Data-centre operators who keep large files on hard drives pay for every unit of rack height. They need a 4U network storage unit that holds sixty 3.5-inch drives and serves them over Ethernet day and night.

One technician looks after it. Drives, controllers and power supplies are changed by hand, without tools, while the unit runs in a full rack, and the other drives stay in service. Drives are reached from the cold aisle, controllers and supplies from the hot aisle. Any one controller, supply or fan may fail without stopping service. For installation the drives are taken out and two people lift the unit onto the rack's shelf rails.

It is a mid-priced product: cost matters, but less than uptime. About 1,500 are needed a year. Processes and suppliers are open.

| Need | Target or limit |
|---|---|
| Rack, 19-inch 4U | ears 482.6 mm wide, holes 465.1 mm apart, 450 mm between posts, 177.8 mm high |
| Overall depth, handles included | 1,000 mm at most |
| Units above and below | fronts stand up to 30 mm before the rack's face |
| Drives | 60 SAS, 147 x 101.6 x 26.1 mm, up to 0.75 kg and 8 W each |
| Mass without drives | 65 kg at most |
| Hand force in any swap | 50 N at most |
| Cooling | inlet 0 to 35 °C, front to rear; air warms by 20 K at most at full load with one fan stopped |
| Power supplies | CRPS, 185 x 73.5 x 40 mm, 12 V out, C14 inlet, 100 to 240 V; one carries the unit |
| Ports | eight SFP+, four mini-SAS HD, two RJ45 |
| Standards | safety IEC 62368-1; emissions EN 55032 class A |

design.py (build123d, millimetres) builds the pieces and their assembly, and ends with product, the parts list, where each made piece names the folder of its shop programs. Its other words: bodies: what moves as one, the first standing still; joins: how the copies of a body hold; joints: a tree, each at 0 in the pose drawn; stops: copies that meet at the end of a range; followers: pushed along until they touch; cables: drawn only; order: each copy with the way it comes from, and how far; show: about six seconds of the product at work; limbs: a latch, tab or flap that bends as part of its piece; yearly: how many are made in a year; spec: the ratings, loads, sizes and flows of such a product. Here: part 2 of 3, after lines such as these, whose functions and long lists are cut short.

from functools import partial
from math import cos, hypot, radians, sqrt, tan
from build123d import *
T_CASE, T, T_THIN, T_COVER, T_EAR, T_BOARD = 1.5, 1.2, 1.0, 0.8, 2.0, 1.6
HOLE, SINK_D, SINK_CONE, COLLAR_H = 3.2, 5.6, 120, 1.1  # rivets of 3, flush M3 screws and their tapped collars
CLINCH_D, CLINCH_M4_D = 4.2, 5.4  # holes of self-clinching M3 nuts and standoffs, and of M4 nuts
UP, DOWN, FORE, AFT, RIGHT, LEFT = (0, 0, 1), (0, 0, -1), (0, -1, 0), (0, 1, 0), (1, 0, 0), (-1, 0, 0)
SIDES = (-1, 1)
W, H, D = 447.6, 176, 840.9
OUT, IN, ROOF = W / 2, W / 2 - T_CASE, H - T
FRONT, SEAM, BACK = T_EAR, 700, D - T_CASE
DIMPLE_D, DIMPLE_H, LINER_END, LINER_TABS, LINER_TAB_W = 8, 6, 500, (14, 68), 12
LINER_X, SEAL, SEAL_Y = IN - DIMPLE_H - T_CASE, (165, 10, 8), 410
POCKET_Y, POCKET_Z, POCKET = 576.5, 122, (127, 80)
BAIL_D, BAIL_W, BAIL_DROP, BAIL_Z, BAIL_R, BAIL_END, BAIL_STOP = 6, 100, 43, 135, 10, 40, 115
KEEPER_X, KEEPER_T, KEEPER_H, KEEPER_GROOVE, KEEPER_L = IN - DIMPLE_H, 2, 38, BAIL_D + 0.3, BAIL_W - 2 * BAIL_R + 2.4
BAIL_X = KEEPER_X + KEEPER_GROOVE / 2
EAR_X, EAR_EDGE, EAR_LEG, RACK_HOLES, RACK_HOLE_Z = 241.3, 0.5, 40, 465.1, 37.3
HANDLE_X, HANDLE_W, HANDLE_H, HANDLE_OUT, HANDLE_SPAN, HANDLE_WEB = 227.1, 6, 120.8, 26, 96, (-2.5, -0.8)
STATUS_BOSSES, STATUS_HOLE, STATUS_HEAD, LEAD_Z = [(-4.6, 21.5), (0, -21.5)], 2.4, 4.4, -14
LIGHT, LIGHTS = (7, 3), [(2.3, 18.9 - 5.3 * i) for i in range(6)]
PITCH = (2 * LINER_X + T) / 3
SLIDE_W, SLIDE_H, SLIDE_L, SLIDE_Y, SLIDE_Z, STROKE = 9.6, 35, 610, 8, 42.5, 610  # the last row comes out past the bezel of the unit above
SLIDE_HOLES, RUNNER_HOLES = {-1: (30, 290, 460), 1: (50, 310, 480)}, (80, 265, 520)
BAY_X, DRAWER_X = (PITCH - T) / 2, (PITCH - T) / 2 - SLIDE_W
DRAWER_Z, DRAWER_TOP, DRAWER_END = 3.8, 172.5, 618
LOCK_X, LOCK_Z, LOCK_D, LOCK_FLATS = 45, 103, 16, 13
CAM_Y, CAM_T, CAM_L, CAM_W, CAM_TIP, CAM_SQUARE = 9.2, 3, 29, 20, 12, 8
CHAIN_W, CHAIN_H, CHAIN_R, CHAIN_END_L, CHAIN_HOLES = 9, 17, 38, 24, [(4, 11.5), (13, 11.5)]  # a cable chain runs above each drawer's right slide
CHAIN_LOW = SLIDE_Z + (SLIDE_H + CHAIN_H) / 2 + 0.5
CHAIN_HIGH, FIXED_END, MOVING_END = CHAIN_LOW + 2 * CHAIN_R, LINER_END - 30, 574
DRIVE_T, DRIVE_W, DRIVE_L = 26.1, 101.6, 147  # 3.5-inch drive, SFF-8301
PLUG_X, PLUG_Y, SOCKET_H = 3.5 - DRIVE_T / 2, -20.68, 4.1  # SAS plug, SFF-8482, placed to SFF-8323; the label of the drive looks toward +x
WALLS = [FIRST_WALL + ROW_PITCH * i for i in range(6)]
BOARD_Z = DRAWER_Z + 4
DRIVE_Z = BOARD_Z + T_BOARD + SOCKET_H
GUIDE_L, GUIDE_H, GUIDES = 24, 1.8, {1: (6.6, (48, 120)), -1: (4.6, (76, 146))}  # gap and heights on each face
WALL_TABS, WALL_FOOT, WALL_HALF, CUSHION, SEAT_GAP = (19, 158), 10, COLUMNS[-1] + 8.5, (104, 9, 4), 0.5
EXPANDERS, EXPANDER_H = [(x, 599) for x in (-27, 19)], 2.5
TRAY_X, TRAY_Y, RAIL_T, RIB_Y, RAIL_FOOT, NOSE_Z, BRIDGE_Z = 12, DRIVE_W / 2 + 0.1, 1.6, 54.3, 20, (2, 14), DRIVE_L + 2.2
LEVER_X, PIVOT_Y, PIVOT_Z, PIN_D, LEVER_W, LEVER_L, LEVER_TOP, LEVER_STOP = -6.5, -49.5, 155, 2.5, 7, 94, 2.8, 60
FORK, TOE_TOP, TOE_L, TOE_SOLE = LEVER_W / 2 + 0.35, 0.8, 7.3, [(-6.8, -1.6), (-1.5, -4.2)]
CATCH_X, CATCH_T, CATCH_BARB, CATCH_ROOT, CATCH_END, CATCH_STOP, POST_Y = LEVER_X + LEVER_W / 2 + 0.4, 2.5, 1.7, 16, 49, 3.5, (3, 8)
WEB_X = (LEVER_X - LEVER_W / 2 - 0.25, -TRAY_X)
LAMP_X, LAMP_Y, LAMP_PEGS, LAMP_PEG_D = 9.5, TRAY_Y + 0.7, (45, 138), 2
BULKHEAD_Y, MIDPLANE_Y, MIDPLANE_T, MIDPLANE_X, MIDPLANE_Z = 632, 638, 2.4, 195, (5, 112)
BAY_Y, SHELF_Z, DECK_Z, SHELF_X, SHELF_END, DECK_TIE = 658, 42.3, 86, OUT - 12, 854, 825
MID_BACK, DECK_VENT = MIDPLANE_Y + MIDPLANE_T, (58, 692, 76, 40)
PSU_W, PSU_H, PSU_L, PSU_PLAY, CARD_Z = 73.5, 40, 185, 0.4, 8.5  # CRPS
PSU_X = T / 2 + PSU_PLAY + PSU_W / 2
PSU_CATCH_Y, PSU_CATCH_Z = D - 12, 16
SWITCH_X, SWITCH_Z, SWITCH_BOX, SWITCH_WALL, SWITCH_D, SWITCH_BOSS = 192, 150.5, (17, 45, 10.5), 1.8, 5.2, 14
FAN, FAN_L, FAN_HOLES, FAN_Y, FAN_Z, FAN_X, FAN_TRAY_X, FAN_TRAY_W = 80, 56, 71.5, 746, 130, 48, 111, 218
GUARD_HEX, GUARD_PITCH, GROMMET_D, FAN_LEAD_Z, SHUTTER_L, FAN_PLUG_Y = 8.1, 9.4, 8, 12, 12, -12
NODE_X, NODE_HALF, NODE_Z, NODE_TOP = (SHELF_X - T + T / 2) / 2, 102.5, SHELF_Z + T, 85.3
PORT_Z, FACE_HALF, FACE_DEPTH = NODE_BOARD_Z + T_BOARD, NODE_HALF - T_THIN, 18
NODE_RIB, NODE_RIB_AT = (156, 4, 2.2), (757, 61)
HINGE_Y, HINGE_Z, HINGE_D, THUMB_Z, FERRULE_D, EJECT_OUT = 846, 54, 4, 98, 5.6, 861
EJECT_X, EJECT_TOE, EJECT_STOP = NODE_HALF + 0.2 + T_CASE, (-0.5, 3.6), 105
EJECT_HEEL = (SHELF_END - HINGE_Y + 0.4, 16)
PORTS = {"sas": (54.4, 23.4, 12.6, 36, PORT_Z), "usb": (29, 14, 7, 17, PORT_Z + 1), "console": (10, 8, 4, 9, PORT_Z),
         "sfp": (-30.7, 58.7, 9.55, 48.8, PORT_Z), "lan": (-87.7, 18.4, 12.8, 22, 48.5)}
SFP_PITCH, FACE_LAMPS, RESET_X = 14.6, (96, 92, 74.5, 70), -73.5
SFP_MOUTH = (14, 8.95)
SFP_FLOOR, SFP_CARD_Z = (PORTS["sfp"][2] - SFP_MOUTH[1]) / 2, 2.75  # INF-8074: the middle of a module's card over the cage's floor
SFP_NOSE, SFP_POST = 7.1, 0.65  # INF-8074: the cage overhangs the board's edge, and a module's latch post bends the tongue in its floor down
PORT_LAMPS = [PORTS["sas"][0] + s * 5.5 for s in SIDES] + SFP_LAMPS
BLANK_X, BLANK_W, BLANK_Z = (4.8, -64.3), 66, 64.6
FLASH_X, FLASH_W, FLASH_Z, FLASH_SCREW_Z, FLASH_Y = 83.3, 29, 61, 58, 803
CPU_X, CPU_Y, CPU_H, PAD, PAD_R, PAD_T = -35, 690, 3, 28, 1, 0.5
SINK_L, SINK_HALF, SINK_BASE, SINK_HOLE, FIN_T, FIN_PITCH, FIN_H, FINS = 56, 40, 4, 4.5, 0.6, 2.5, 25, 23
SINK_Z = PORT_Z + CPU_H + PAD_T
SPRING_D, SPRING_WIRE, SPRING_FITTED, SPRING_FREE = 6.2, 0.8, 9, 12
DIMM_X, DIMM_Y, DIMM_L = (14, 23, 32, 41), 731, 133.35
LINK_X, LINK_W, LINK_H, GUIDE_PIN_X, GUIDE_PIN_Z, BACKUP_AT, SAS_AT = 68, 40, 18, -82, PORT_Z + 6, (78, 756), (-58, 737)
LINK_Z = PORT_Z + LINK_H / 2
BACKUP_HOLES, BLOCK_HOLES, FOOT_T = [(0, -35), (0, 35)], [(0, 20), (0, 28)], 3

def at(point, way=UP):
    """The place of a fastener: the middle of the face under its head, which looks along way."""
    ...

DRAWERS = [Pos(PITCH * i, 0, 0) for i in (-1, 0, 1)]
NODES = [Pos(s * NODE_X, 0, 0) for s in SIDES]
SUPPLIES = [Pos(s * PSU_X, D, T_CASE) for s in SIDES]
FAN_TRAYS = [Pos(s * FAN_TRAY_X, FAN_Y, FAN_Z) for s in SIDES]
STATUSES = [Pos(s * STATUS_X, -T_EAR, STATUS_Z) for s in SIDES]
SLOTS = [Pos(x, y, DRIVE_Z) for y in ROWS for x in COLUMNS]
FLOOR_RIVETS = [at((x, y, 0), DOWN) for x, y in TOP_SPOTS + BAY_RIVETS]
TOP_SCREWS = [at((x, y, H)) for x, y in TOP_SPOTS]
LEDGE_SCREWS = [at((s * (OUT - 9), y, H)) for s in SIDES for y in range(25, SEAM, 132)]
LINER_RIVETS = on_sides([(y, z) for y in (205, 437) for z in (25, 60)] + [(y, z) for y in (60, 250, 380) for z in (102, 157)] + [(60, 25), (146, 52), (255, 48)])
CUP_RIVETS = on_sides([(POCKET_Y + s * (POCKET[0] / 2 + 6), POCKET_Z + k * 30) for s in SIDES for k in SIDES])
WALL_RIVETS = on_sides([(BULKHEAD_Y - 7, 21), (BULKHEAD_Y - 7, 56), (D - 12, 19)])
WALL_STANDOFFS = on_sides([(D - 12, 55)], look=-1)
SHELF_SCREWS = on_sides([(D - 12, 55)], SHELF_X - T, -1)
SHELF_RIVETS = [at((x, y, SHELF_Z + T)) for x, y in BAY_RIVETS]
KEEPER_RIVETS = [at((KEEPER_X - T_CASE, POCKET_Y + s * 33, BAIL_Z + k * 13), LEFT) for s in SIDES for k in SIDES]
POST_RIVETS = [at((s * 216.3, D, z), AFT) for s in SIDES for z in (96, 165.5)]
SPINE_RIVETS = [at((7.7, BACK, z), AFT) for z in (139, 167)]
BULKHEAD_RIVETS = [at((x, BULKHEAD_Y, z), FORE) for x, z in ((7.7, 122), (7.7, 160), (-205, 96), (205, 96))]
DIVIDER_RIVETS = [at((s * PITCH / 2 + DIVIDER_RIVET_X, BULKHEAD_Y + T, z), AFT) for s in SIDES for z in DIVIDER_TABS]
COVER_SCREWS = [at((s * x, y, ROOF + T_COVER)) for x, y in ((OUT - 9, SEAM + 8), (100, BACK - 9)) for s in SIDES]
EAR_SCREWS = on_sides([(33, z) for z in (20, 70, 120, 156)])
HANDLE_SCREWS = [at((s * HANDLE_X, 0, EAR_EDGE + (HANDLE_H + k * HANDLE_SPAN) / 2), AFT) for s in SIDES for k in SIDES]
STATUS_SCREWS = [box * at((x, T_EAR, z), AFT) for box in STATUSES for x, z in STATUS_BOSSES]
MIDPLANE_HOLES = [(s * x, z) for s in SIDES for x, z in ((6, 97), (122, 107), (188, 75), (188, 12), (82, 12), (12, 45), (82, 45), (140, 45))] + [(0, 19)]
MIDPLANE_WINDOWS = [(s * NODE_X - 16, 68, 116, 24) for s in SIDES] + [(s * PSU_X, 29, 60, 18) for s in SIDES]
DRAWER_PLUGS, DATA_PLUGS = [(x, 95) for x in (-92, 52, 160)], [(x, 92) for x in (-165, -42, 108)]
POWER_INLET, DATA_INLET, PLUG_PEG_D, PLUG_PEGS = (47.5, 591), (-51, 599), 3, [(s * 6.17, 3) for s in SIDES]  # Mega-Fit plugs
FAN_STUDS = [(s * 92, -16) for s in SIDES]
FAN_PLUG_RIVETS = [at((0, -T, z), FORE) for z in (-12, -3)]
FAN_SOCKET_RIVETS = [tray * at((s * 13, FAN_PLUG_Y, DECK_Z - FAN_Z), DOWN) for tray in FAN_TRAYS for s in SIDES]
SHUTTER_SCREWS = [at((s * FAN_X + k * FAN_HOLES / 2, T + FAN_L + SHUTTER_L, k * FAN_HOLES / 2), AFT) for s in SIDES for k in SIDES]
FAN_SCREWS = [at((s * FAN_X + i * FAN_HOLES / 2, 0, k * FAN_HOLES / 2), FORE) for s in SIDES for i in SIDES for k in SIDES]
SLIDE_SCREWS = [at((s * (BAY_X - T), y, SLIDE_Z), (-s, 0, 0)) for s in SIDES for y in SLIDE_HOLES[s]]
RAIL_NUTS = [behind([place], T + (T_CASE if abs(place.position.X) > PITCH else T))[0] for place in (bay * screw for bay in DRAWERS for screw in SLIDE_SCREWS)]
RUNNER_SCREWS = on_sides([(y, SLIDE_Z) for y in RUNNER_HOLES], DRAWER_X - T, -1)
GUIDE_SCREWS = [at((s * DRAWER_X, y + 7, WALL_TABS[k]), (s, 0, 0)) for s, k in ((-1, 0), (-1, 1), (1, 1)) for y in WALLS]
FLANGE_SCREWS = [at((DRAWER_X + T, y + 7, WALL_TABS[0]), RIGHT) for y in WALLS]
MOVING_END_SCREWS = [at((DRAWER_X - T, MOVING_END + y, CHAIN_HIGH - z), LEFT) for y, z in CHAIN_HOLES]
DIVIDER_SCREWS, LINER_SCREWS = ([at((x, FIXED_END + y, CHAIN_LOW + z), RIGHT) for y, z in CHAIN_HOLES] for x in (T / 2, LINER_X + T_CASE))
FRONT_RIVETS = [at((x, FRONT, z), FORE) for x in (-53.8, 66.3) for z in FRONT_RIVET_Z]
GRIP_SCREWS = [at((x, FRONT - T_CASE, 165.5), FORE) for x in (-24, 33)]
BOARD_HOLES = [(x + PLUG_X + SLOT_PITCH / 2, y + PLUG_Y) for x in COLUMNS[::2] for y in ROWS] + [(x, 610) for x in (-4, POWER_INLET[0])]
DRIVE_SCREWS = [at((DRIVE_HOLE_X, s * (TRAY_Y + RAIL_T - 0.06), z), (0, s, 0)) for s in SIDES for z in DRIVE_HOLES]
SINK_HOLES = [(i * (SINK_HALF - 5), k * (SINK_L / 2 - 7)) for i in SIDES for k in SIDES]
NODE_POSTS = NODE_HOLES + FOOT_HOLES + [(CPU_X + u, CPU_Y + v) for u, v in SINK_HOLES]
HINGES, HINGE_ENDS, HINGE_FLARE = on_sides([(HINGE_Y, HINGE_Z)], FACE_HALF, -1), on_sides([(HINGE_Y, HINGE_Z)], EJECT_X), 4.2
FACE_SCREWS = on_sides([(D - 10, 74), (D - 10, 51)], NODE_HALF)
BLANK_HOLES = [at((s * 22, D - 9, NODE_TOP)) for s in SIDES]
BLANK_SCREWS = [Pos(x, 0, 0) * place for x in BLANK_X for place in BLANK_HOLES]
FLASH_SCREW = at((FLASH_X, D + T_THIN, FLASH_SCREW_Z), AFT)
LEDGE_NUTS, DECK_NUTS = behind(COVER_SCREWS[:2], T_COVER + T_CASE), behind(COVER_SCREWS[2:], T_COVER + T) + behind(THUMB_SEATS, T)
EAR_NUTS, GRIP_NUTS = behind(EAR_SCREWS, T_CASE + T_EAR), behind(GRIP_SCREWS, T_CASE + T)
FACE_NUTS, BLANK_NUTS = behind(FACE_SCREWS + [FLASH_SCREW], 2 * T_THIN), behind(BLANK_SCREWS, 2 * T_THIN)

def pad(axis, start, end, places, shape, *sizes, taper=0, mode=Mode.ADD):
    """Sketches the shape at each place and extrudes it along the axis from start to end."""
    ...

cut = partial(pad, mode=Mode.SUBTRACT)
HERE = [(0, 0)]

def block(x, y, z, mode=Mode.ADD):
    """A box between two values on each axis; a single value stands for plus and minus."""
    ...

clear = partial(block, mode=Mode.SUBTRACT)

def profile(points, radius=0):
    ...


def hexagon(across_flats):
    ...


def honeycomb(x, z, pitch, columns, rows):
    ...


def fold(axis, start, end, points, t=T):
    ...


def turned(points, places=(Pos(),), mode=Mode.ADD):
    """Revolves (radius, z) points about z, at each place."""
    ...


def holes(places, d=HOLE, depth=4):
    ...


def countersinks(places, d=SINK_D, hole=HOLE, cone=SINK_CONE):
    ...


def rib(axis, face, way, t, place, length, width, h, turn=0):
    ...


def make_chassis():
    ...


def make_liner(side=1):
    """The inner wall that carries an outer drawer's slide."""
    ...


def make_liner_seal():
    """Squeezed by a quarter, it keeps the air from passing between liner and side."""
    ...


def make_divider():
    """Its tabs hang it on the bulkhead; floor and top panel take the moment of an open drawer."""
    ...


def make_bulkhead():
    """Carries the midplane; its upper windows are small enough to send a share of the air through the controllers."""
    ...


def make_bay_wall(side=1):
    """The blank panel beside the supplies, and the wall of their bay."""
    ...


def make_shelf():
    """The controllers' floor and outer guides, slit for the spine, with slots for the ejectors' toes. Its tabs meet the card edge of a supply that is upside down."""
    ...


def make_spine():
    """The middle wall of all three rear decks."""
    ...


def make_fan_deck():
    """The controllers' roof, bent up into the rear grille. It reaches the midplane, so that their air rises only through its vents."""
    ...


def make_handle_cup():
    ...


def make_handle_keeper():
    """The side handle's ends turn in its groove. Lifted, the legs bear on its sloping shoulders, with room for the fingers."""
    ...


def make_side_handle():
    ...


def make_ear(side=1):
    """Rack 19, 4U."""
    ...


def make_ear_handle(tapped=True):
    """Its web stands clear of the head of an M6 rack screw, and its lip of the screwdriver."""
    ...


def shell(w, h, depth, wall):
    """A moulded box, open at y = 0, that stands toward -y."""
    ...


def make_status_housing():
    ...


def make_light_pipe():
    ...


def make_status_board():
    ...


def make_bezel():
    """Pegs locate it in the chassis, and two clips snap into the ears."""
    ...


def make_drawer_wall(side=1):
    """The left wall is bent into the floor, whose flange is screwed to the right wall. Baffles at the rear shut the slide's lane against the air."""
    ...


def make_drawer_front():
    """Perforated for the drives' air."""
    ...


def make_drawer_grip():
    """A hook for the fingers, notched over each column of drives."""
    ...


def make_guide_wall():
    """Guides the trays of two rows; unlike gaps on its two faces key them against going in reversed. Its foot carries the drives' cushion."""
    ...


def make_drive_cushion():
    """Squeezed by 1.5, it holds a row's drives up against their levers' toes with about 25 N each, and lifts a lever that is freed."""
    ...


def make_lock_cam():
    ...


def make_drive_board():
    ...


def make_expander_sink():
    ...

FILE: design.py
def make_tray():
    """Two rails and a bridge round the drive. The ribs' noses find the guides, and their shoulders land on these before the socket is loaded.

    The lever turns in a fork, beside the next row's rib; a post keeps it under the sprung catch, and a stop limits the catch's bend.
    A web from fork to post takes the raised lever's moment into the bridge."""
    y, top, tip, barb = TRAY_Y, PIVOT_Z + LEVER_TOP + 0.05, PIVOT_Y + LEVER_L, CATCH_X - CATCH_BARB
    web = [(PIVOT_Y + 3, PIVOT_Z + 2), (PIVOT_Y + 3, BRIDGE_Z - 1), (POST_Y[0] + 1, BRIDGE_Z - 1), (POST_Y[0] + 1, BRIDGE_Z + 4)]
    frame = [(y, DRIVE_L + 0.2), (y, RAIL_FOOT), (y + 0.9, RAIL_FOOT), (y + RAIL_T, RAIL_FOOT + 2), (y + RAIL_T, BRIDGE_Z)]
    heel, root = (Vector(PIVOT_Y, PIVOT_Z) + Vector(point).rotate(Axis.Z, LEVER_STOP) for point in TOE_SOLE)
    heel += (heel - root) * 0.2
    with BuildPart() as p:
        for s in SIDES:
            gap, heights = GUIDES[-s]
            half, seat = gap / 2 - 0.3, max(heights) + GUIDE_L / 2 + SEAT_GAP - DRIVE_Z
            pad("Y", s * (y + 0.1), s * RIB_Y, HERE, profile, [(k * u, z) for k in SIDES for u, z in [(0.8, NOSE_Z[0]), (half, NOSE_Z[1]), (half, seat + 3.5)][::k]])
            block((-half - 2 * (s < 0), half + 2), (s * (y + 0.5), s * RIB_Y), (seat, seat + 3.5))
            for ramp in ([(y + 0.5, NOSE_Z[0]), (RIB_Y, NOSE_Z[0]), (RIB_Y, NOSE_Z[1]), (y + 1.3, NOSE_Z[0] + 1)], [(RIB_Y - 0.7, seat + 3.5), (RIB_Y, seat + 3.5), (RIB_Y, seat + 2)]):
                cut("X", -TRAY_X, TRAY_X, HERE, profile, [(s * v, z) for v, z in ramp])
        for s in SIDES:
            pad("X", LEVER_X, s * TRAY_X, HERE, profile, frame + [(-v, z) for v, z in frame[::-1]], taper=0.5)
            pad("X", LEVER_X, LEVER_X + s * (FORK + 1.6), [(PIVOT_Y + 0.9, PIVOT_Z - 1.9)], RectangleRounded, 7.6, 10.8, 1, taper=1)
        pad("X", *WEB_X, HERE, profile, web, taper=1)
        fillet(p.edges().sort_by_distance((WEB_X[0], 0, BRIDGE_Z))[0], 0.8)
        cut("Y", -RIB_Y, heel.X + 0.4, [(LEVER_X, PIVOT_Z + 3)], Rectangle, 2 * FORK, 2 * (PIVOT_Z + 3 - DRIVE_L + 0.2), taper=0.6)
        cut("Y", heel.X, PIVOT_Y + 5, [(LEVER_X, BRIDGE_Z + 6)], Rectangle, 2 * FORK - 0.04, 12, taper=0.6)
        cut("X", LEVER_X - FORK + 0.1, LEVER_X + FORK - 0.1, HERE, profile, [heel, root, Vector(heel.X, root.Y)])
        cut("X", -TRAY_X, TRAY_X, [(PIVOT_Y, PIVOT_Z)], Circle, PIN_D / 2)
        block((CATCH_X, CATCH_X + 3), (CATCH_ROOT - 6, CATCH_ROOT), (BRIDGE_Z - 1, top + 2))
        block((CATCH_X, CATCH_X + CATCH_T), (CATCH_ROOT, CATCH_END), (BRIDGE_Z + 2, top + 2))
        pad("Y", tip - 4, tip, HERE, profile, [(CATCH_X, top), (barb, top), (barb, top + 0.5), (CATCH_X, top + 2)])
        block((CATCH_X - 3, CATCH_X), (CATCH_END - 2, CATCH_END), (BRIDGE_Z + 2, top + 2))
        pad("Y", CATCH_END - 3, y + 1, [(CATCH_STOP + 1, BRIDGE_Z + 1.3)], Rectangle, 2, 6.2, taper=0.6)
        post, back = WEB_X
        pad("Y", *POST_Y, HERE, profile, [(post, BRIDGE_Z - 1), (post, top - 2), (post - 1, top), (back, top), (back, BRIDGE_Z - 1)])
        countersinks(DRIVE_SCREWS, 6, 3.7, 100)
        cut("Y", y, RIB_Y, [(LAMP_X, z) for z in LAMP_PEGS], Circle, LAMP_PEG_D / 2)
    return p.part


def make_tray_lever():
    """Its toe bears in the guide wall's window and presses the drive home. Raised to its stop, its hook stands over the drive's middle."""
    foot, neck = BRIDGE_Z + 0.3 - PIVOT_Z, LEVER_TOP - 3.2
    side = [(-TOE_L, TOE_TOP), *TOE_SOLE, (2.5, TOE_SOLE[1][1]), (70, neck), (LEVER_L - 3.2, neck), (LEVER_L - 2.4, foot), (LEVER_L, foot),
            (LEVER_L, LEVER_TOP), (-1.2, LEVER_TOP), (-3.8, TOE_TOP)]
    with BuildPart() as p:
        for s in SIDES:
            pad("X", 0, s * LEVER_W / 2, HERE, profile, side, taper=0.6)
            cut("X", s * LEVER_W / 2, s * 1.2, HERE, profile, [(5, -2.4), (42, -0.4), (42, LEVER_TOP - 1.6), (5, LEVER_TOP - 1.6)], taper=2)
        cut("X", -LEVER_W, LEVER_W, HERE, Circle, PIN_D / 2 + 0.1)
    return p.part


def make_tray_light():
    """Leads the light of a slot's two lamps up to the tray's top."""
    face, top = TRAY_Y + RAIL_T - 0.12, BRIDGE_Z + 4
    side = [(LAMP_Y - 0.6, 6), (LAMP_Y + 0.6, 6), (face + 1.7, RAIL_FOOT - 3), (face + 1.7, top), (face, top), (face, RAIL_FOOT - 2)]
    with BuildPart() as p:
        for s in SIDES:
            pad("X", LAMP_X, LAMP_X + s * 1.5, HERE, profile, side, taper=1)
        pad("Y", face + 0.5, TRAY_Y + 0.2, [(LAMP_X, z) for z in LAMP_PEGS], Circle, LAMP_PEG_D / 2 + 0.04)
    return p.part


# Controllers
def make_canister():
    """Its front wall sends the air through the processor's fins; it goes on to the ports, and returns beside the memory to the deck's vent."""
    x, y = NODE_HALF, BAY_Y - 2 * T_THIN - 0.2
    with BuildPart() as p:
        fold("Y", BAY_Y, D, [(-x, NODE_TOP - 2), (-x, NODE_Z), (x, NODE_Z), (x, NODE_TOP - 2)], T_THIN)
        for s in SIDES:
            block((s * FACE_HALF, s * x), (D, HINGE_Y + 5), (HINGE_Z - 6, HINGE_Z + 6))
            rib("X", s * x, s, T_THIN, NODE_RIB_AT, *NODE_RIB)
        fold("X", 3 - x, x - 3, [(y, NODE_TOP - 0.5), (y, NODE_Z), (BAY_Y + 5, NODE_Z)], T_THIN)
        cut("Y", y, BAY_Y, [(CPU_X, SINK_Z + SINK_BASE + FIN_H / 2 - 1)], Rectangle, FINS * FIN_PITCH, FIN_H)
        cut("Y", y, BAY_Y, [(LINK_X, LINK_Z)], Rectangle, LINK_W + 1.5, LINK_H + 1)
        cut("Y", y, BAY_Y, [(GUIDE_PIN_X, GUIDE_PIN_Z)], Circle, 4.5)
        cut("Z", NODE_Z, PORT_Z, NODE_POSTS, Circle, CLINCH_D / 2)
        holes(HINGES, HINGE_D + 0.2)
        countersinks(FACE_SCREWS)
    return p.part

def make_controller_face():
    x, y = FACE_HALF, D - T_THIN
    lamps = [(u, 55, 2.6) for u in FACE_LAMPS] + [(u, 48.4, 2) for u in PORT_LAMPS] + [(RESET_X, 56.5, 3), (RESET_X, 52.2, 2)]
    lamps += [(PORTS["console"][0], 60, 3)]
    with BuildPart() as p:
        fold("Z", NODE_Z + 2, NODE_TOP - 3, [(x, D - FACE_DEPTH), (x, D), (-x, D), (-x, D - FACE_DEPTH)], T_THIN)
        block(x - 2.8, (y, D), (NODE_Z + 1.2, NODE_TOP - 3))
        fold("X", 2.8 - x, x - 2.8, [(D, NODE_TOP - 9), (D, NODE_TOP), (D - FACE_DEPTH, NODE_TOP)], T_THIN)
        for u in BLANK_X:
            clear((u - BLANK_W / 2 - 0.3, u + BLANK_W / 2 + 0.3), (D - 4, D), (BLANK_Z - 0.3, NODE_TOP))
        clear((FLASH_X - 12, FLASH_X + 12), (y, D), (FLASH_Z + 3, NODE_TOP - 6))
        clear((60.5, 65), (y, D), (NODE_TOP - 10.5, NODE_TOP - 6))
        for u, w, h, _, z in PORTS.values():
            cut("Y", y, D, [(u, z + h / 2)], Rectangle, w + 0.6, h + 0.6)
        cut("Y", y, D, [(PORTS["sfp"][0], PORT_Z)], Rectangle, PORTS["sfp"][1] + 0.6, 2 * SFP_POST)  # room for the cage's latch tongues
        for u, z, d in lamps:
            cut("Y", y, D, [(u, z)], Circle, d / 2)
        holes(FACE_NUTS, CLINCH_D)
        countersinks(BLANK_SCREWS)
    return p.part


def make_host_blank():
    top = NODE_TOP - T_THIN
    with BuildPart() as p:
        fold("X", -BLANK_W / 2, BLANK_W / 2, [(D, BLANK_Z), (D, top), (D - 14, top)], T_THIN)
        fillet(p.edges().filter_by(Axis.Y).group_by(Axis.Z)[0], 1)
        holes(BLANK_HOLES, CLINCH_D)
    return p.part


def make_flash_cover():
    with BuildPart() as p:
        block((FLASH_X - FLASH_W / 2, FLASH_X + FLASH_W / 2), (D, D + T_THIN), (FLASH_Z, NODE_TOP - 1))
        pad("Y", D, D + T_THIN, [(FLASH_X, FLASH_SCREW_Z + 3)], RectangleRounded, 12.6, 18.6, 6.2)
        holes([FLASH_SCREW])
    return p.part


def make_ejector():
    """Its hooked toes bear in the shelf's slots and press the controller home. Swung down, it is the bail that draws the controller out.

    Its heels bear on the shelf's end: they unplug the controller, and as this goes in they raise the lever until the toes stand over their slots."""
    x, top, y = EJECT_X, DECK_Z + 0.2 + T_CASE, BACK + 2 * T_CASE + 1
    (front, rear), (breast, back), sole = EJECT_TOE, EJECT_HEEL, SHELF_Z - HINGE_Z
    toe = [(-5, 4), (-5, -2), (front, -8), (front, -12.1), (rear, -11.6), (rear - 1.4, -9)]
    heel = [(breast, -6.5), (breast, sole), (back, sole), (back, -7), (7, 3.5)]
    arm = [(y, top - 4), (y, top - 10), *[(HINGE_Y + u, HINGE_Z + v) for u, v in toe + heel], (EJECT_OUT, top - 10), (EJECT_OUT, top - 4)]
    with BuildPart() as p:
        fold("Y", y, EJECT_OUT, [(x, top - 5), (x, top), (-x, top), (-x, top - 5)], T_CASE)
        fold("X", 5 - x, x - 5, [(BACK, 96), (BACK, top - T_CASE), (EJECT_OUT, top - T_CASE)], T_CASE)
        pad("Y", BACK, BACK + T_CASE, [(0, THUMB_Z + 0.5)], RectangleRounded, 22, 14, 3)
        for s in SIDES:
            pad("X", s * x, s * (x - T_CASE), HERE, profile, arm)
        countersinks(HINGE_ENDS, HINGE_FLARE, 3, 90)
        cut("Y", BACK, D + 1, [(0, THUMB_Z)], Circle, FERRULE_D / 2)
    return p.part


def make_controller_board():
    u, w, _, depth, _ = PORTS["lan"]
    with BuildPart() as p:
        block(FACE_HALF - 3.8, (BAY_Y, D - 1.5), (0, T_BOARD))
        clear((-NODE_HALF, u + w / 2 + 0.3), (D - depth - 0.3, D), (0, T_BOARD))
        cut("Z", 0, T_BOARD, [(PORTS["sfp"][0], D)], Rectangle, PORTS["sfp"][1], 2 * SFP_NOSE)
        cut("Z", 0, T_BOARD, NODE_POSTS, Circle, HOLE / 2)
    return p.part


def make_heat_sink():
    with BuildPart() as p:
        block(SINK_HALF, SINK_L / 2, (0, SINK_BASE))
        pad("Z", SINK_BASE, SINK_BASE + FIN_H, [(FIN_PITCH * (i - (FINS - 1) / 2), 0) for i in range(FINS)], Rectangle, FIN_T, SINK_L)
        cut("Z", 0, SINK_BASE, SINK_HOLES, Circle, SINK_HOLE / 2)
    return p.part


def make_thermal_pad():
    with BuildPart() as p:
        pad("Z", 0, PAD_T, HERE, RectangleRounded, PAD, PAD, PAD_R)
    return p.part


def make_midplane():
    """It lies flat here; (x, y) become (-x, z) in the chassis."""
    with BuildPart() as p:
        block(MIDPLANE_X, MIDPLANE_Z, (0, MIDPLANE_T))
        for x, z, w, h in MIDPLANE_WINDOWS:
            cut("Z", 0, MIDPLANE_T, [(-x, z)], RectangleRounded, w, h, 2)
        cut("Z", 0, MIDPLANE_T, MIDPLANE_HOLES, Circle, HOLE / 2)
        cut("Z", 0, MIDPLANE_T, [(u - x, z - v) for x, z in DRAWER_PLUGS for u, v in PLUG_PEGS], Circle, PLUG_PEG_D / 2)
        cut("Z", 0, MIDPLANE_T, [(-s * NODE_X - GUIDE_PIN_X, GUIDE_PIN_Z) for s in SIDES], Circle, HOLE / 2)
    return p.part


def make_fan_tray():
    """Holds two twin fans between guards and shutters. It lifts out by its slot, and unplugs itself as it rises."""
    low, high = DECK_Z + T - FAN_Z, ROOF - 1.5 - FAN_Z
    guard = [(x, z) for x, z in honeycomb(-4 * GUARD_PITCH, -2 * sqrt(3) * GUARD_PITCH, GUARD_PITCH, 9, 9) if 12 < hypot(x, z) < 38]
    with BuildPart() as p:
        fold("X", -FAN_TRAY_W / 2, FAN_TRAY_W / 2, [(-26, low), (T, low), (T, high), (-30, high)])
        cut("Z", high - 3.2, high, [(s * FAN_TRAY_W / 2, 0) for s in SIDES], Rectangle, 60, 70)
        cut("Z", high - T, high, [(0, -16)], SlotOverall, 60, 16)
        cut("Z", low, low + T, FAN_STUDS, Circle, FERRULE_D / 2)
        clear(19, (-26, FAN_PLUG_Y + 7.5), (low, low + T))
        cut("Y", 0, T, [(s * FAN_X + x, z) for s in SIDES for x, z in guard], hexagon, GUARD_HEX)
        cut("Y", 0, T, [(0, FAN_LEAD_Z)], Circle, GROMMET_D / 2)
        holes(FAN_SCREWS, 5)
        holes(FAN_PLUG_RIVETS)
    return p.part


def make_switch_housing():
    w, h, depth = SWITCH_BOX
    bosses = [(0, s * SWITCH_BOSS) for s in SIDES]
    with BuildPart() as p:
        shell(w, h, depth, SWITCH_WALL)
        pad("Y", SWITCH_WALL - depth, 0, bosses, Circle, 3, taper=1)
        cut("Y", 0, 1.5 - depth, bosses, Circle, 1.2, taper=0.6)
        cut("Y", -depth, SWITCH_WALL - depth, HERE, Circle, SWITCH_D / 2)
        cut("Y", -depth, 0.5 - depth, [(0, -h / 2 - 2)], Circle, 7)
    return p.part


# Bought parts
def standard(points, *bores):
    """A round bought part from its (radius, z) outline, less boxes."""
    with BuildPart() as p:
        turned(points)
        for box in bores:
            clear(*box)
    return p.part


def cross(top, size=1.5, depth=1):
    return (size, 0.35, (top - depth, top)), (0.35, size, (top - depth, top))


def rivet(grip, flush=True, cone=SINK_CONE):
    head = [(0.7, 0), (SINK_D / 2, 0), (1.5, (3 - SINK_D) / 2 / tan(radians(cone / 2)))] if flush else [(0.7, 1), (2, 0.8), (2.8, 0.2), (2.8, 0), (1.5, 0)]
    return standard([(0, -1), (0.7, -1), *head, (1.5, -grip), (2.1, -grip), (2.1, -grip - 1), (1.4, -grip - 2), (0, -grip - 2)])


def flush_screw(d, length, head=SINK_D, cone=SINK_CONE):
    return standard([(0, 0), (head / 2, 0), (d / 2, (d - head) / 2 / tan(radians(cone / 2))), (d / 2, -length), (0, -length)], *cross(0, d / 2))


def pan_screw(d, length, head, high):
    return standard([(0, high), (0.3 * head, high), (head / 2, 0.45 * high), (head / 2, 0), (d / 2, 0), (d / 2, -length), (0, -length)], *cross(high, d / 2))


def button_screw(length):
    return standard([(0, 2.2), (1.6, 2.2), (3.4, 0.9), (3.8, 0.3), (3.8, 0), (2, 0), (2, -length), (0, -length)], (1.1, 1.1, (1, 2.2)))


def tube(outside, inside, length):
    return standard([(inside / 2, 0), (outside / 2, 0), (outside / 2, length), (inside / 2, length)])


def boxes(*solids, less=()):
    with BuildPart() as p:
        for box in solids:
            block(*box)
        for box in less:
            clear(*box)
    return p.part


def make_slide(member, side=1):
    run, half = (SLIDE_Y, SLIDE_Y + SLIDE_L), SLIDE_H / 2
    lugs = lambda start, end, behind: pad("X", start, end, [(SLIDE_Y + 2 + behind, s * 6.5) for s in SIDES], Rectangle, 4, 3)
    with BuildPart() as p:
        if member == "outer":
            block((0, 8.6), run, half)
            clear((T, SLIDE_W), run, 12.1)
            clear((4.4, 6.6), run, 16.1)
            lugs(T, 3.5, 0)
            cut("X", 0, T, [(y, 0) for y in SLIDE_HOLES[side]], Circle, 2.25)
        elif member == "middle":
            block((3.7, 8.6), run, 12)
            block((4.5, 6.5), run, 16)
            clear((4.9, SLIDE_W), run, 8.1)
            clear((5.9, 7.6), run, 10.6)
            lugs(3.7, 1.4, STROKE / 2 + 4)
            lugs(4.9, 5.9, 0)
        else:
            block((6, SLIDE_W), run, 8)
            block((6, 7.5), run, 10.5)
            lugs(6, 5, STROKE / 2 + 4)
            cut("X", 0, SLIDE_W, [(y, 0) for y in RUNNER_HOLES], Circle, 2)
        passing = SLIDE_HOLES[-side] + SLIDE_HOLES[side] * (member != "outer")  # for the screws, and for the next bay's nuts
        cut("X", 0, SLIDE_W, [(y, 0) for y in passing], Circle, 4.5)
    return p.part


def make_drive():
    with BuildPart() as p:
        block(DRIVE_T / 2, DRIVE_W / 2, (0, DRIVE_L))
        cut("Z", 0, 5.6, [(PLUG_X, PLUG_Y)], Rectangle, 4.8, 38.4)
        cut("Z", 0, 0.8, [(PLUG_X, PLUG_Y)], Rectangle, 6.4, 40, taper=45)
        holes(DRIVE_SCREWS, 3.5, 6.5)
    return p.part


def make_drive_socket():
    with BuildPart() as p:
        block(3.2, 21, (-SOCKET_H, -SEAT_GAP - 0.3))
        block(2.2, 19, (-SOCKET_H, 4.8))
        chamfer(p.faces().sort_by(Axis.Z)[-1].edges(), 1.2)
    return p.part


def make_lock_barrel():
    return standard([(5.7, 2), (10, 2), (10, 0), (LOCK_D / 2, 0), (LOCK_D / 2, -7), (5.7, -7)], *[(LOCK_D, (s * LOCK_FLATS / 2, s * LOCK_D), (-7, 0)) for s in SIDES])


def make_lock_knob():
    with BuildPart() as p:
        pad("Y", FRONT - 2, FRONT - 4, HERE, Circle, 9)
        block(9, (FRONT - 10.5, FRONT - 4), 1.5)
        pad("Y", FRONT - 2, CAM_Y, HERE, Circle, 5.65)
        block(CAM_SQUARE / 2, (CAM_Y, CAM_Y + CAM_T), CAM_SQUARE / 2)
        turned([(0, 0), (3, 0), (3, 0.75), (3.9, 0.75), (3.9, 1.95), (0, 1.95)], [at((0, CAM_Y + CAM_T, 0), AFT)])
    return p.part


def make_chain_end():
    """The end link of a cable chain, with a lug for two screws."""
    with BuildPart() as p:
        block(CHAIN_W / 2, (0, CHAIN_END_L), (-CHAIN_H / 2, CHAIN_H / 2 + 6))
        chamfer(p.edges().filter_by(Axis.Z), 1)
        clear(CHAIN_W / 2 - 1.5, (0, CHAIN_END_L), CHAIN_H / 2 - 1.5)
        cut("X", -CHAIN_W, CHAIN_W, CHAIN_HOLES, Circle, 1.2)
    return p.part


def make_contact_strip():
    arch = [(0, 0), (1.5, 0), (3.5, 0.95), (5.5, 0.1)]
    with BuildPart() as p:
        pad("X", 4 - FACE_HALF, FACE_HALF - 4, HERE, profile, arch + [(y, z + 0.1) for y, z in arch[::-1]])
    return p.part


def make_grommet():
    r = GROMMET_D / 2
    return Rot(90, 0, 0) * standard([(2.6, 0.8), (r + 1.2, 0.8), (r + 1.2, 0), (r, 0), (r, -T), (r + 0.7, -T), (r, -T - 1), (2.6, -T - 1)])


def nut(across_flats, d, high):
    with BuildPart() as p:
        pad("Z", 0, high, HERE, hexagon, across_flats)
        cut("Z", 0, high, HERE, Circle, d / 2)
    return p.part


def make_fan(size, length, bolts=0):
    """It blows along +y."""
    with BuildPart() as p:
        pad("Y", 0, length, HERE, RectangleRounded, size, size, size / 20)
        cut("Y", 0, length, HERE, Circle, 0.475 * size)
        pad("Y", 0, length, HERE, Circle, size / 4)
        for turn in range(5):
            with Locations(Pos(0, length / 2, 0) * Rot(0, 72 * turn, 0) * Pos(0.35 * size, 0, 0) * Rot(20, 0, 0)):
                Box(0.27 * size, 0.6 * length, 1)
        if bolts:
            cut("Y", 0, length, [(i * bolts / 2, k * bolts / 2) for i in SIDES for k in SIDES], Circle, 1.9)
    return p.part


def make_fan_shutter():
    """Its slats stand open, as they do while the fan blows; they fall shut when it stops, and keep fingers out."""
    with BuildPart() as p:
        pad("Y", 0, SHUTTER_L, HERE, RectangleRounded, FAN, FAN, FAN / 20)
        cut("Y", 0, SHUTTER_L, HERE, Circle, 0.475 * FAN)
        pad("Y", 1, SHUTTER_L, [(0, 9 * i) for i in range(-3, 4)], Rectangle, FAN - 2, 0.8)
        cut("Y", 0, SHUTTER_L, [(k * FAN_HOLES / 2, k * FAN_HOLES / 2) for k in SIDES], Circle, 2.5)
    return p.part


def make_fan_socket():
    with BuildPart() as p:
        block(8, 6, (0, 14))
        block(17, 6, (0, T))
        clear(6.2, 4.2, (8, 14))
        cut("Z", 14, 13, HERE, Rectangle, 14.4, 10.4, taper=45)
        cut("Z", 0, T, [(r.position.X - FAN_TRAY_X, 0) for r in FAN_SOCKET_RIVETS[2:]], Circle, HOLE / 2)
    return p.part


def make_fan_plug():
    y, z = FAN_PLUG_Y, DECK_Z + T + 14.3 - FAN_Z
    with BuildPart() as p:
        block(6, (y - 4, y + 4), (z - 6, z))
        block(8, (y - 6, 0), (z, z + 11))
        block(5.5, (-T, 0), (z, 1.5))
        holes(FAN_PLUG_RIVETS, depth=2)
    return p.part


PSU_FAN, PSU_INLET = (16, PSU_H / 2), (-17.7, 23)


def make_supply():
    x, z = PSU_FAN
    screws = [(x + i * 16, z + k * 16) for i in SIDES for k in SIDES]
    with BuildPart() as p:
        block(PSU_W / 2, (-PSU_L, 0), (0, PSU_H))
        clear((x - 19, x + 19), (-29, -1), (z - 19, z + 19))
        cut("Y", -1, 0, [PSU_FAN], Circle, 18.5)
        pad("Y", -1, 0, [PSU_FAN], Circle, 10.7)
        pad("Y", -1, 0, [Pos(x, z) * Rot(0, 0, 90 * i + 20) * Pos(10, 7) for i in range(4)], Rectangle, 1.6, 19)
        pad("Y", 0, 1.5, screws, Circle, 2.8)
        cut("Y", 0.5, 1.5, screws, Rectangle, 3, 0.7)
        cut("Y", 0.5, 1.5, screws, Rectangle, 0.7, 3)
        cut("Y", -20, 0, [PSU_INLET], Rectangle, 22, 30)
        cut("Y", -1, 0, [(PSU_INLET[0], 3.5), (-31, 3.5)], Circle, 2.3)
        clear((-PSU_W / 2, 4.5 - PSU_W / 2), (-50, 0), (PSU_CATCH_Z - 6, PSU_CATCH_Z + 6))
    return p.part


def make_supply_inlet():
    """IEC 60320 C14."""
    a, b = 16.3 / 2, 24.25 / 2
    with BuildPart() as p:
        block(11, (-20, 0), 15)
        block(12, (0, 1.5), 16)
        cut("Y", -17, 1.5, HERE, profile, [(-a, -b), (a - 4.5, -b), (a, 4.5 - b), (a, b - 4.5), (a - 4.5, b), (-a, b)])
        pad("Y", -17, -5, [(-2, -7), (-2, 7)], Rectangle, 4, 2)
        pad("Y", -17, -2, [(2, 0)], Rectangle, 4, 2)
    return p.part


def make_supply_latch():
    x, y, t = -PSU_W / 2, PSU_CATCH_Y - D, 0.6
    outside = [(x, -50), (x, y - 7), (x - 1.5, y - 0.2), (x, y - 0.2), (x, 5), (x + 5.5, 5)]
    inside = [(x + 5.5, 5 - t), (x + t, 5 - t), (x + t, y - 0.2 - t), (x - 0.75, y - 0.2 - t), (x + t, y - 7), (x + t, -50)]
    with BuildPart() as p:
        pad("Z", PSU_CATCH_Z - 5, PSU_CATCH_Z + 5, HERE, profile, outside + inside)
    return p.part


def make_latch_grip():
    with BuildPart() as p:
        pad("X", 5.5 - PSU_W / 2, 10 - PSU_W / 2, [(13.5, PSU_CATCH_Z - 1)], RectangleRounded, 23, 22, 4)
        fillet(p.edges().filter_by(Plane.YZ), 1.2)
    return p.part


def make_port(name, mouths, mouth):
    u, w, h, depth, z = PORTS[name]
    with BuildPart() as p:
        block(w / 2, (-depth, 0), (0, h))
        if z > PORT_Z:
            block(w / 2, (-depth, -2), (PORT_Z - z, 0))
        cut("Y", 1 - depth, 0, [(x, h / 2) for x in mouths], Rectangle, *mouth)
    return p.part


def make_sfp_cage():
    """Four SFP+ ports, INF-8074, each with its connector."""
    ports = [SFP_PITCH * (i - 1.5) for i in range(4)]
    with BuildPart() as p:
        add(make_port("sfp", ports, SFP_MOUTH))
        pad("Y", -38.4, -47.8, [(x, 2.7) for x in ports], Rectangle, 11.2, 5.4)
        cut("Y", -38.4, -44.4, [(x, SFP_FLOOR + SFP_CARD_Z) for x in ports], Rectangle, 9.4, 1.3)
        cut("Z", 0, SFP_FLOOR, [(x, -4) for x in ports], Rectangle, 2.8, 2.8)
    return p.part


def make_lan_jack():
    """RJ45, sunk into the board's edge."""
    _, w, h, depth, z = PORTS["lan"]
    return boxes((w / 2, (-depth, 0), (0, h)), (w / 2, (-depth - 4, -depth), (PORT_Z - z, 6)),
                 less=[(5.95, (-8.7, 0), (1.5, 8.3)), (3.15, (-11, 0), (1.5, 10)), (2.03, (-11, 0), (10, 11.6)), (3.15, (-11, -2.4), (10, 11.6))])


def make_guide_block():
    foot = PORT_Z - GUIDE_PIN_Z
    with BuildPart() as p:
        block(4.5, (0, 16), (foot, 4.5))
        turned([(0, 0), (3.6, 0), (2.1, -1.5), (2.1, -16), (0, -16)], [at((0, 0, 0), FORE)], Mode.SUBTRACT)
        block(4.5, (16, 32), (foot, foot + FOOT_T))
        cut("Z", foot, 0, BLOCK_HOLES, Circle, HOLE / 2)
    return p.part


def make_socket(w, h, mouth, depth):
    """A midplane connector with a funnel at its mouth; it stands along +y."""
    length = BAY_Y - 2.6 - MIDPLANE_Y - MIDPLANE_T
    with BuildPart() as p:
        block(w / 2, (0, length), h / 2)
        cut("Y", length - depth, length, HERE, Rectangle, *mouth)
        cut("Y", length, length - 1.4, HERE, Rectangle, mouth[0] + 2.8, mouth[1] + 2.8, taper=45)
    return p.part

def make_backup():
    with BuildPart() as p:
        block(18, 39, (0, FOOT_T))
        cut("Z", 0, FOOT_T, BACKUP_HOLES, Circle, HOLE / 2)
        pad("Y", -30, 30, [(s * 9, 11) for s in SIDES], Circle, 8.5)
    return p.part


def make_sink_spring():
    return tube(SPRING_D, SPRING_D - 2 * SPRING_WIRE, SPRING_FITTED)


def make_sink_screw():
    head = SINK_Z + SINK_BASE + SPRING_FITTED - PORT_Z
    return standard([(0, -5), (1.5, -5), (1.5, 0), (2.1, 0), (2.1, head), (3.6, head), (3.6, head + 2.5), (0, head + 2.5)], *cross(head + 2.5))


def make_memory():
    """DDR4 DIMM, 288 contacts."""
    return boxes((0.7, DIMM_L / 2, (0, 31.25)), (1.8, 60, (8, 28)), less=[(1, (s * (DIMM_L / 2 - 2), s * DIMM_L), (14, 17)) for s in SIDES])


def make_memory_socket():
    end = DIMM_L / 2 + 0.1
    latches = [box for s in SIDES for box in ((2.5, (s * end, s * (end + 1.5)), (0, 22)), (2.5, (s * (end - 0.7), s * end), (15.2, 17)))]
    return boxes((3.25, 71, (0, 5.5)), *latches, less=[(0.7, end, (1.1, 5.5))])


def each(frames, places, part):
    return [frame * place * part for frame in frames for place in places]


def put(places, part):
    return [place * part for place in places]


def lying(spots, z):
    return [Pos(x, y, z) for x, y in spots]


ROUND_POCKET = [Pos(0, 2 * POCKET_Y, 0) * Rot(0, 0, 180), Pos()]
SLIDE_PLACES = [Pos(-BAY_X, 0, SLIDE_Z), Pos(BAY_X, 0, SLIDE_Z) * Rot(0, 180, 0)]
LOCK, PIVOT, THUMB = Pos(LOCK_X, 0, LOCK_Z), Pos(LEVER_X, PIVOT_Y, PIVOT_Z), at((0, BACK + T_CASE, THUMB_Z), AFT)
CHAIN_ENDS = Pos(BAY_X - CHAIN_W / 2, FIXED_END, CHAIN_LOW), Pos(DRAWER_X + CHAIN_W / 2, MOVING_END, CHAIN_HIGH) * Rot(0, 180, 0)
FIXED_END_SCREWS = [Pos(s * PITCH / 2, 0, 0) * screw for s in SIDES for screw in DIVIDER_SCREWS] + LINER_SCREWS
FAN_FOOT = lying(FAN_STUDS, DECK_Z + 2 * T - FAN_Z)
CHIP_Z, SWITCH = BOARD_Z + T_BOARD, Pos(SWITCH_X, BACK, SWITCH_Z) * Rot(0, 0, 180)
SINK_PLACES = [Pos(CPU_X + u, CPU_Y + v, 0) for u, v in SINK_HOLES]

if __name__ == "__main__":
    m3x5, standoff6 = pan_screw(3, 5, 5.6, 2.4), tube(CLINCH_D, 3, 6)
    clinch_m3 = standard([(1.5, -0.9), (CLINCH_D / 2, -0.9), (CLINCH_D / 2, 0), (3.15, 0), (3.15, 1.5), (1.5, 1.5)])
    clinch_m4 = standard([(2, -0.9), (CLINCH_M4_D / 2, -0.9), (CLINCH_M4_D / 2, 0), (3.95, 0), (3.95, 2), (2, 2)])
    port = lambda name: [Pos(PORTS[name][0], D, PORTS[name][4])]
    assembly = Compound(children=[
        Pos() * make_chassis(),  # Chassis-1
        Pos() * make_liner(-1),  # Left liner-1
        Pos() * make_liner(1),  # Right liner-1
        *put([Location(Plane((s * (IN - (DIMPLE_H + SEAL[2]) / 2), SEAL_Y, 2 + SEAL[0] / 2), UP, (s, 0, 0))) for s in SIDES], make_liner_seal()),  # Liner seal
        *put([Pos(s * PITCH / 2, 0, 0) for s in SIDES], make_divider()),  # Divider
        Pos() * make_bulkhead(),  # Bulkhead-1
        Pos() * make_bay_wall(-1),  # Left bay wall-1
        Pos() * make_bay_wall(1),  # Right bay wall-1
        Pos() * make_shelf(),  # Shelf-1
        Pos() * make_spine(),  # Spine-1
        Pos() * make_fan_deck(),  # Fan deck-1
        *put(ROUND_POCKET, make_handle_cup()),  # Handle cup
        *put(ROUND_POCKET, make_handle_keeper()),  # Handle keeper
        *each(ROUND_POCKET, [Pos(BAIL_X, POCKET_Y, BAIL_Z)], make_side_handle()),  # Side handle
        *put(FLOOR_RIVETS + WALL_RIVETS, rivet(T_CASE + T)),  # Case rivet
        *put(SHELF_RIVETS + FAN_SOCKET_RIVETS, rivet(2 * T)),  # Panel rivet
        *put(LINER_RIVETS + CUP_RIVETS, rivet(2 * T_CASE)),  # Liner rivet
        *put(POST_RIVETS, rivet(T_CASE + T, False)),  # Post rivet
        *each(ROUND_POCKET, KEEPER_RIVETS, rivet(T_CASE + KEEPER_T, cone=90)),  # Keeper rivet
        *put(SPINE_RIVETS + BULKHEAD_RIVETS + DIVIDER_RIVETS, rivet(2 * T, False)),  # Spine rivet
        *put(WALL_STANDOFFS, tube(CLINCH_D, 3, 12)),  # Wall standoff
        *put(SHELF_SCREWS + EAR_SCREWS + COVER_SCREWS, flush_screw(3, 5)),  # Case screw
        *put(TOP_SCREWS + LEDGE_SCREWS, flush_screw(3, 4)),  # Panel screw
        *put(LEDGE_NUTS + DECK_NUTS + EAR_NUTS, clinch_m3),  # Case nut
        Pos() * make_ear(-1),  # Left ear-1
        Pos() * make_ear(1),  # Right ear-1
        *put([Pos(s * HANDLE_X, -T_EAR, EAR_EDGE + HANDLE_H / 2) * Rot(0, 90 - 90 * s, 0) for s in SIDES], make_ear_handle()),  # Ear handle
        *put(HANDLE_SCREWS, flush_screw(3, 8, cone=90)),  # Handle screw
        *put(STATUSES, make_status_housing()),  # Status housing
        *each(STATUSES, [Pos(x, 0, z) for x, z in LIGHTS[1:5]], make_light_pipe()),  # Green light pipe
        *each(STATUSES, [Pos(x, 0, z) for x, z in LIGHTS[::5]], make_light_pipe()),  # Grey light pipe
        *each(STATUSES, [Rot(90, 0, 0)], make_status_board()),  # Status board
        *put(STATUS_SCREWS, flush_screw(2.2, 9, STATUS_HEAD, 90)),  # Status screw
        Pos(0, 0, H / 2) * make_bezel(),  # Bezel-1
        *each(DRAWERS, SLIDE_PLACES[:1], make_slide("outer", -1)),  # Left slide rail
        *each(DRAWERS, SLIDE_PLACES[1:], make_slide("outer", 1)),  # Right slide rail
        *each(DRAWERS, SLIDE_PLACES, make_slide("middle")),  # Slide middle
        *each(DRAWERS, SLIDE_PLACES, make_slide("inner")),  # Slide runner
        *each(DRAWERS, SLIDE_SCREWS, button_screw(5)),  # Rail screw
        *put(RAIL_NUTS, clinch_m4),  # Rail nut
        *each(DRAWERS, RUNNER_SCREWS, button_screw(5)),  # Runner screw
        *put(DRAWERS, make_drawer_wall(-1)),  # Left drawer wall
        *put(DRAWERS, make_drawer_wall(1)),  # Right drawer wall
        *put(DRAWERS, make_drawer_front()),  # Drawer front
        *put(DRAWERS, make_drawer_grip()),  # Drawer grip
        *each(DRAWERS, GRIP_SCREWS, m3x5),  # Grip screw
        *each(DRAWERS, GRIP_NUTS, clinch_m3),  # Grip nut
        *each(DRAWERS, FRONT_RIVETS, rivet(2 * T, False)),  # Front rivet
        *each(DRAWERS, [Pos(0, y, 0) for y in WALLS], make_guide_wall()),  # Guide wall
        *each(DRAWERS, lying([(0, y + 7) for y in WALLS[:-1]], WALL_FOOT + T_THIN), make_drive_cushion()),  # Drive cushion
        *each(DRAWERS, GUIDE_SCREWS, flush_screw(3, 4)),  # Guide screw
        *each(DRAWERS, FLANGE_SCREWS, flush_screw(3, 5)),  # Flange screw
        *each(DRAWERS, CHAIN_ENDS[:1], make_chain_end()),  # Fixed chain end
        *each(DRAWERS, CHAIN_ENDS[1:], make_chain_end()),  # Moving chain end
        *put(FIXED_END_SCREWS, flush_screw(3, 8)),  # Fixed end screw
        *each(DRAWERS, MOVING_END_SCREWS, flush_screw(3, 8)),  # Moving end screw
        *each(DRAWERS, [LOCK * at((0, FRONT, 0), FORE)], make_lock_barrel()),  # Lock barrel
        *each(DRAWERS, [LOCK], make_lock_knob()),  # Lock knob
        *each(DRAWERS, [LOCK * at((0, FRONT + T, 0), AFT)], nut(19, LOCK_D, 3)),  # Lock nut
        *each(DRAWERS, [LOCK * Pos(0, CAM_Y, 0)], make_lock_cam()),  # Lock cam
        *each(DRAWERS, [LOCK * Pos(0, CAM_Y + CAM_T + 0.7, 0) * Rot(90, 0, 0)], standard([(3, 0), (6, 0), (6, 0.7), (3, 0.7)], (2.6, (-7, 0), 1))),  # Cam clip
        *each(DRAWERS, lying(BOARD_HOLES, DRAWER_Z), tube(CLINCH_D, 3, 4)),  # Drawer standoff
        *each(DRAWERS, lying(HERE, BOARD_Z), make_drive_board()),  # Drive board
        *each(DRAWERS, lying(BOARD_HOLES, CHIP_Z), m3x5),  # Drive board screw
        *each(DRAWERS, lying(EXPANDERS, CHIP_Z), boxes((13.5, 13.5, (0, EXPANDER_H)))),  # Expander chip
        *each(DRAWERS, lying(EXPANDERS, CHIP_Z + EXPANDER_H), make_expander_sink()),  # Expander sink
        *each(DRAWERS, [slot * Pos(PLUG_X, PLUG_Y, 0) for slot in SLOTS], make_drive_socket()),  # Drive socket
        *each(DRAWERS, SLOTS, make_drive()),  # Drive
        *each(DRAWERS, SLOTS, make_tray()),  # Tray
        *each(DRAWERS, SLOTS, make_tray_light()),  # Tray light pipe
        *each(DRAWERS, [slot * PIVOT for slot in SLOTS], make_tray_lever()),  # Tray lever
        *each(DRAWERS, [slot * PIVOT * at((-5.5, 0, 0), RIGHT) for slot in SLOTS], standard([(0, 0), (PIN_D / 2, 0), (PIN_D / 2, 9.4), (PIN_D / 2 + 0.04, 9.4), (PIN_D / 2 + 0.04, 11), (0, 11)])),  # Lever pin
        *each(DRAWERS, [slot * screw for slot in SLOTS for screw in DRIVE_SCREWS], flush_screw(3.5, 5, 6, 100)),  # Drive screw
        Location(Plane((0, MIDPLANE_Y, 0), LEFT, AFT)) * make_midplane(),  # Midplane-1
        *put([at((x, BULKHEAD_Y, z), AFT) for x, z in MIDPLANE_HOLES], standoff6),  # Midplane standoff
        *put([at((x, MID_BACK, z), AFT) for x, z in MIDPLANE_HOLES], pan_screw(3, 6, 5.6, 2.4)),  # Midplane screw
        *each(NODES, [Pos(LINK_X, MID_BACK, LINK_Z)], make_socket(LINK_W + 5, LINK_H + 4, (LINK_W + 0.4, LINK_H - 0.6), 10)),  # Controller socket
        *each(NODES, [at((GUIDE_PIN_X, MID_BACK, GUIDE_PIN_Z), AFT)], standard([(0, -5.5), (1.5, -5.5), (1.5, 0), (3, 0), (3, 2), (2, 2), (2, 28), (0.5, 32), (0, 32)])),  # Guide pin
        *each(NODES, [at((GUIDE_PIN_X, MIDPLANE_Y, GUIDE_PIN_Z), FORE)], nut(5.5, 3, 2.4)),  # Guide nut
        *put([Pos(s * PSU_X, MID_BACK, T_CASE + CARD_Z) for s in SIDES], make_socket(69, 9, (64.4, 2), 10.6)),  # Supply socket
        *put(SUPPLIES, make_supply()),  # Supply
        *put(SUPPLIES, boxes((32, (-PSU_L - 11, -PSU_L), (CARD_Z - 0.8, CARD_Z + 0.8)))),  # Supply card edge
        *each(SUPPLIES, [Pos(PSU_FAN[0], -29, PSU_FAN[1])], make_fan(38, 28)),  # Supply fan
        *each(SUPPLIES, [Pos(PSU_INLET[0], 0, PSU_INLET[1])], make_supply_inlet()),  # Supply inlet
        *put(SUPPLIES, boxes(((-4, 36), (1.5, 26), (0, 6)), less=[((-0.5, 32.5), (1.5, 22), (0, 6))])),  # Supply handle
        *put(SUPPLIES, make_supply_latch()),  # Supply latch
        *put(SUPPLIES, make_latch_grip()),  # Latch grip

        *put(FAN_TRAYS, make_fan_tray()),  # Fan tray
        *each(FAN_TRAYS, [Pos(s * FAN_X, T, 0) for s in SIDES], make_fan(FAN, FAN_L, FAN_HOLES)),  # Fan
        *each(FAN_TRAYS, FAN_SCREWS, pan_screw(4.8, 13, 9.5, 3.7)),  # Fan screw
        *each(FAN_TRAYS, [Pos(s * FAN_X, T + FAN_L, 0) for s in SIDES], make_fan_shutter()),  # Fan shutter
        *each(FAN_TRAYS, SHUTTER_SCREWS, pan_screw(4.8, 25, 9.5, 3.7)),  # Shutter screw
        *put(FAN_TRAYS, make_fan_plug()),  # Fan plug
        *each(FAN_TRAYS, FAN_PLUG_RIVETS, rivet(2 * T, False)),  # Fan plug rivet
        *each(FAN_TRAYS, [Pos(0, FAN_PLUG_Y, DECK_Z + T - FAN_Z)], make_fan_socket()),  # Fan socket
        *each(FAN_TRAYS, lying(FAN_STUDS, DECK_Z - FAN_Z), standard([(0, 0), (1.5, 0), (1.5, 12), (0, 12)])),  # Fan stud
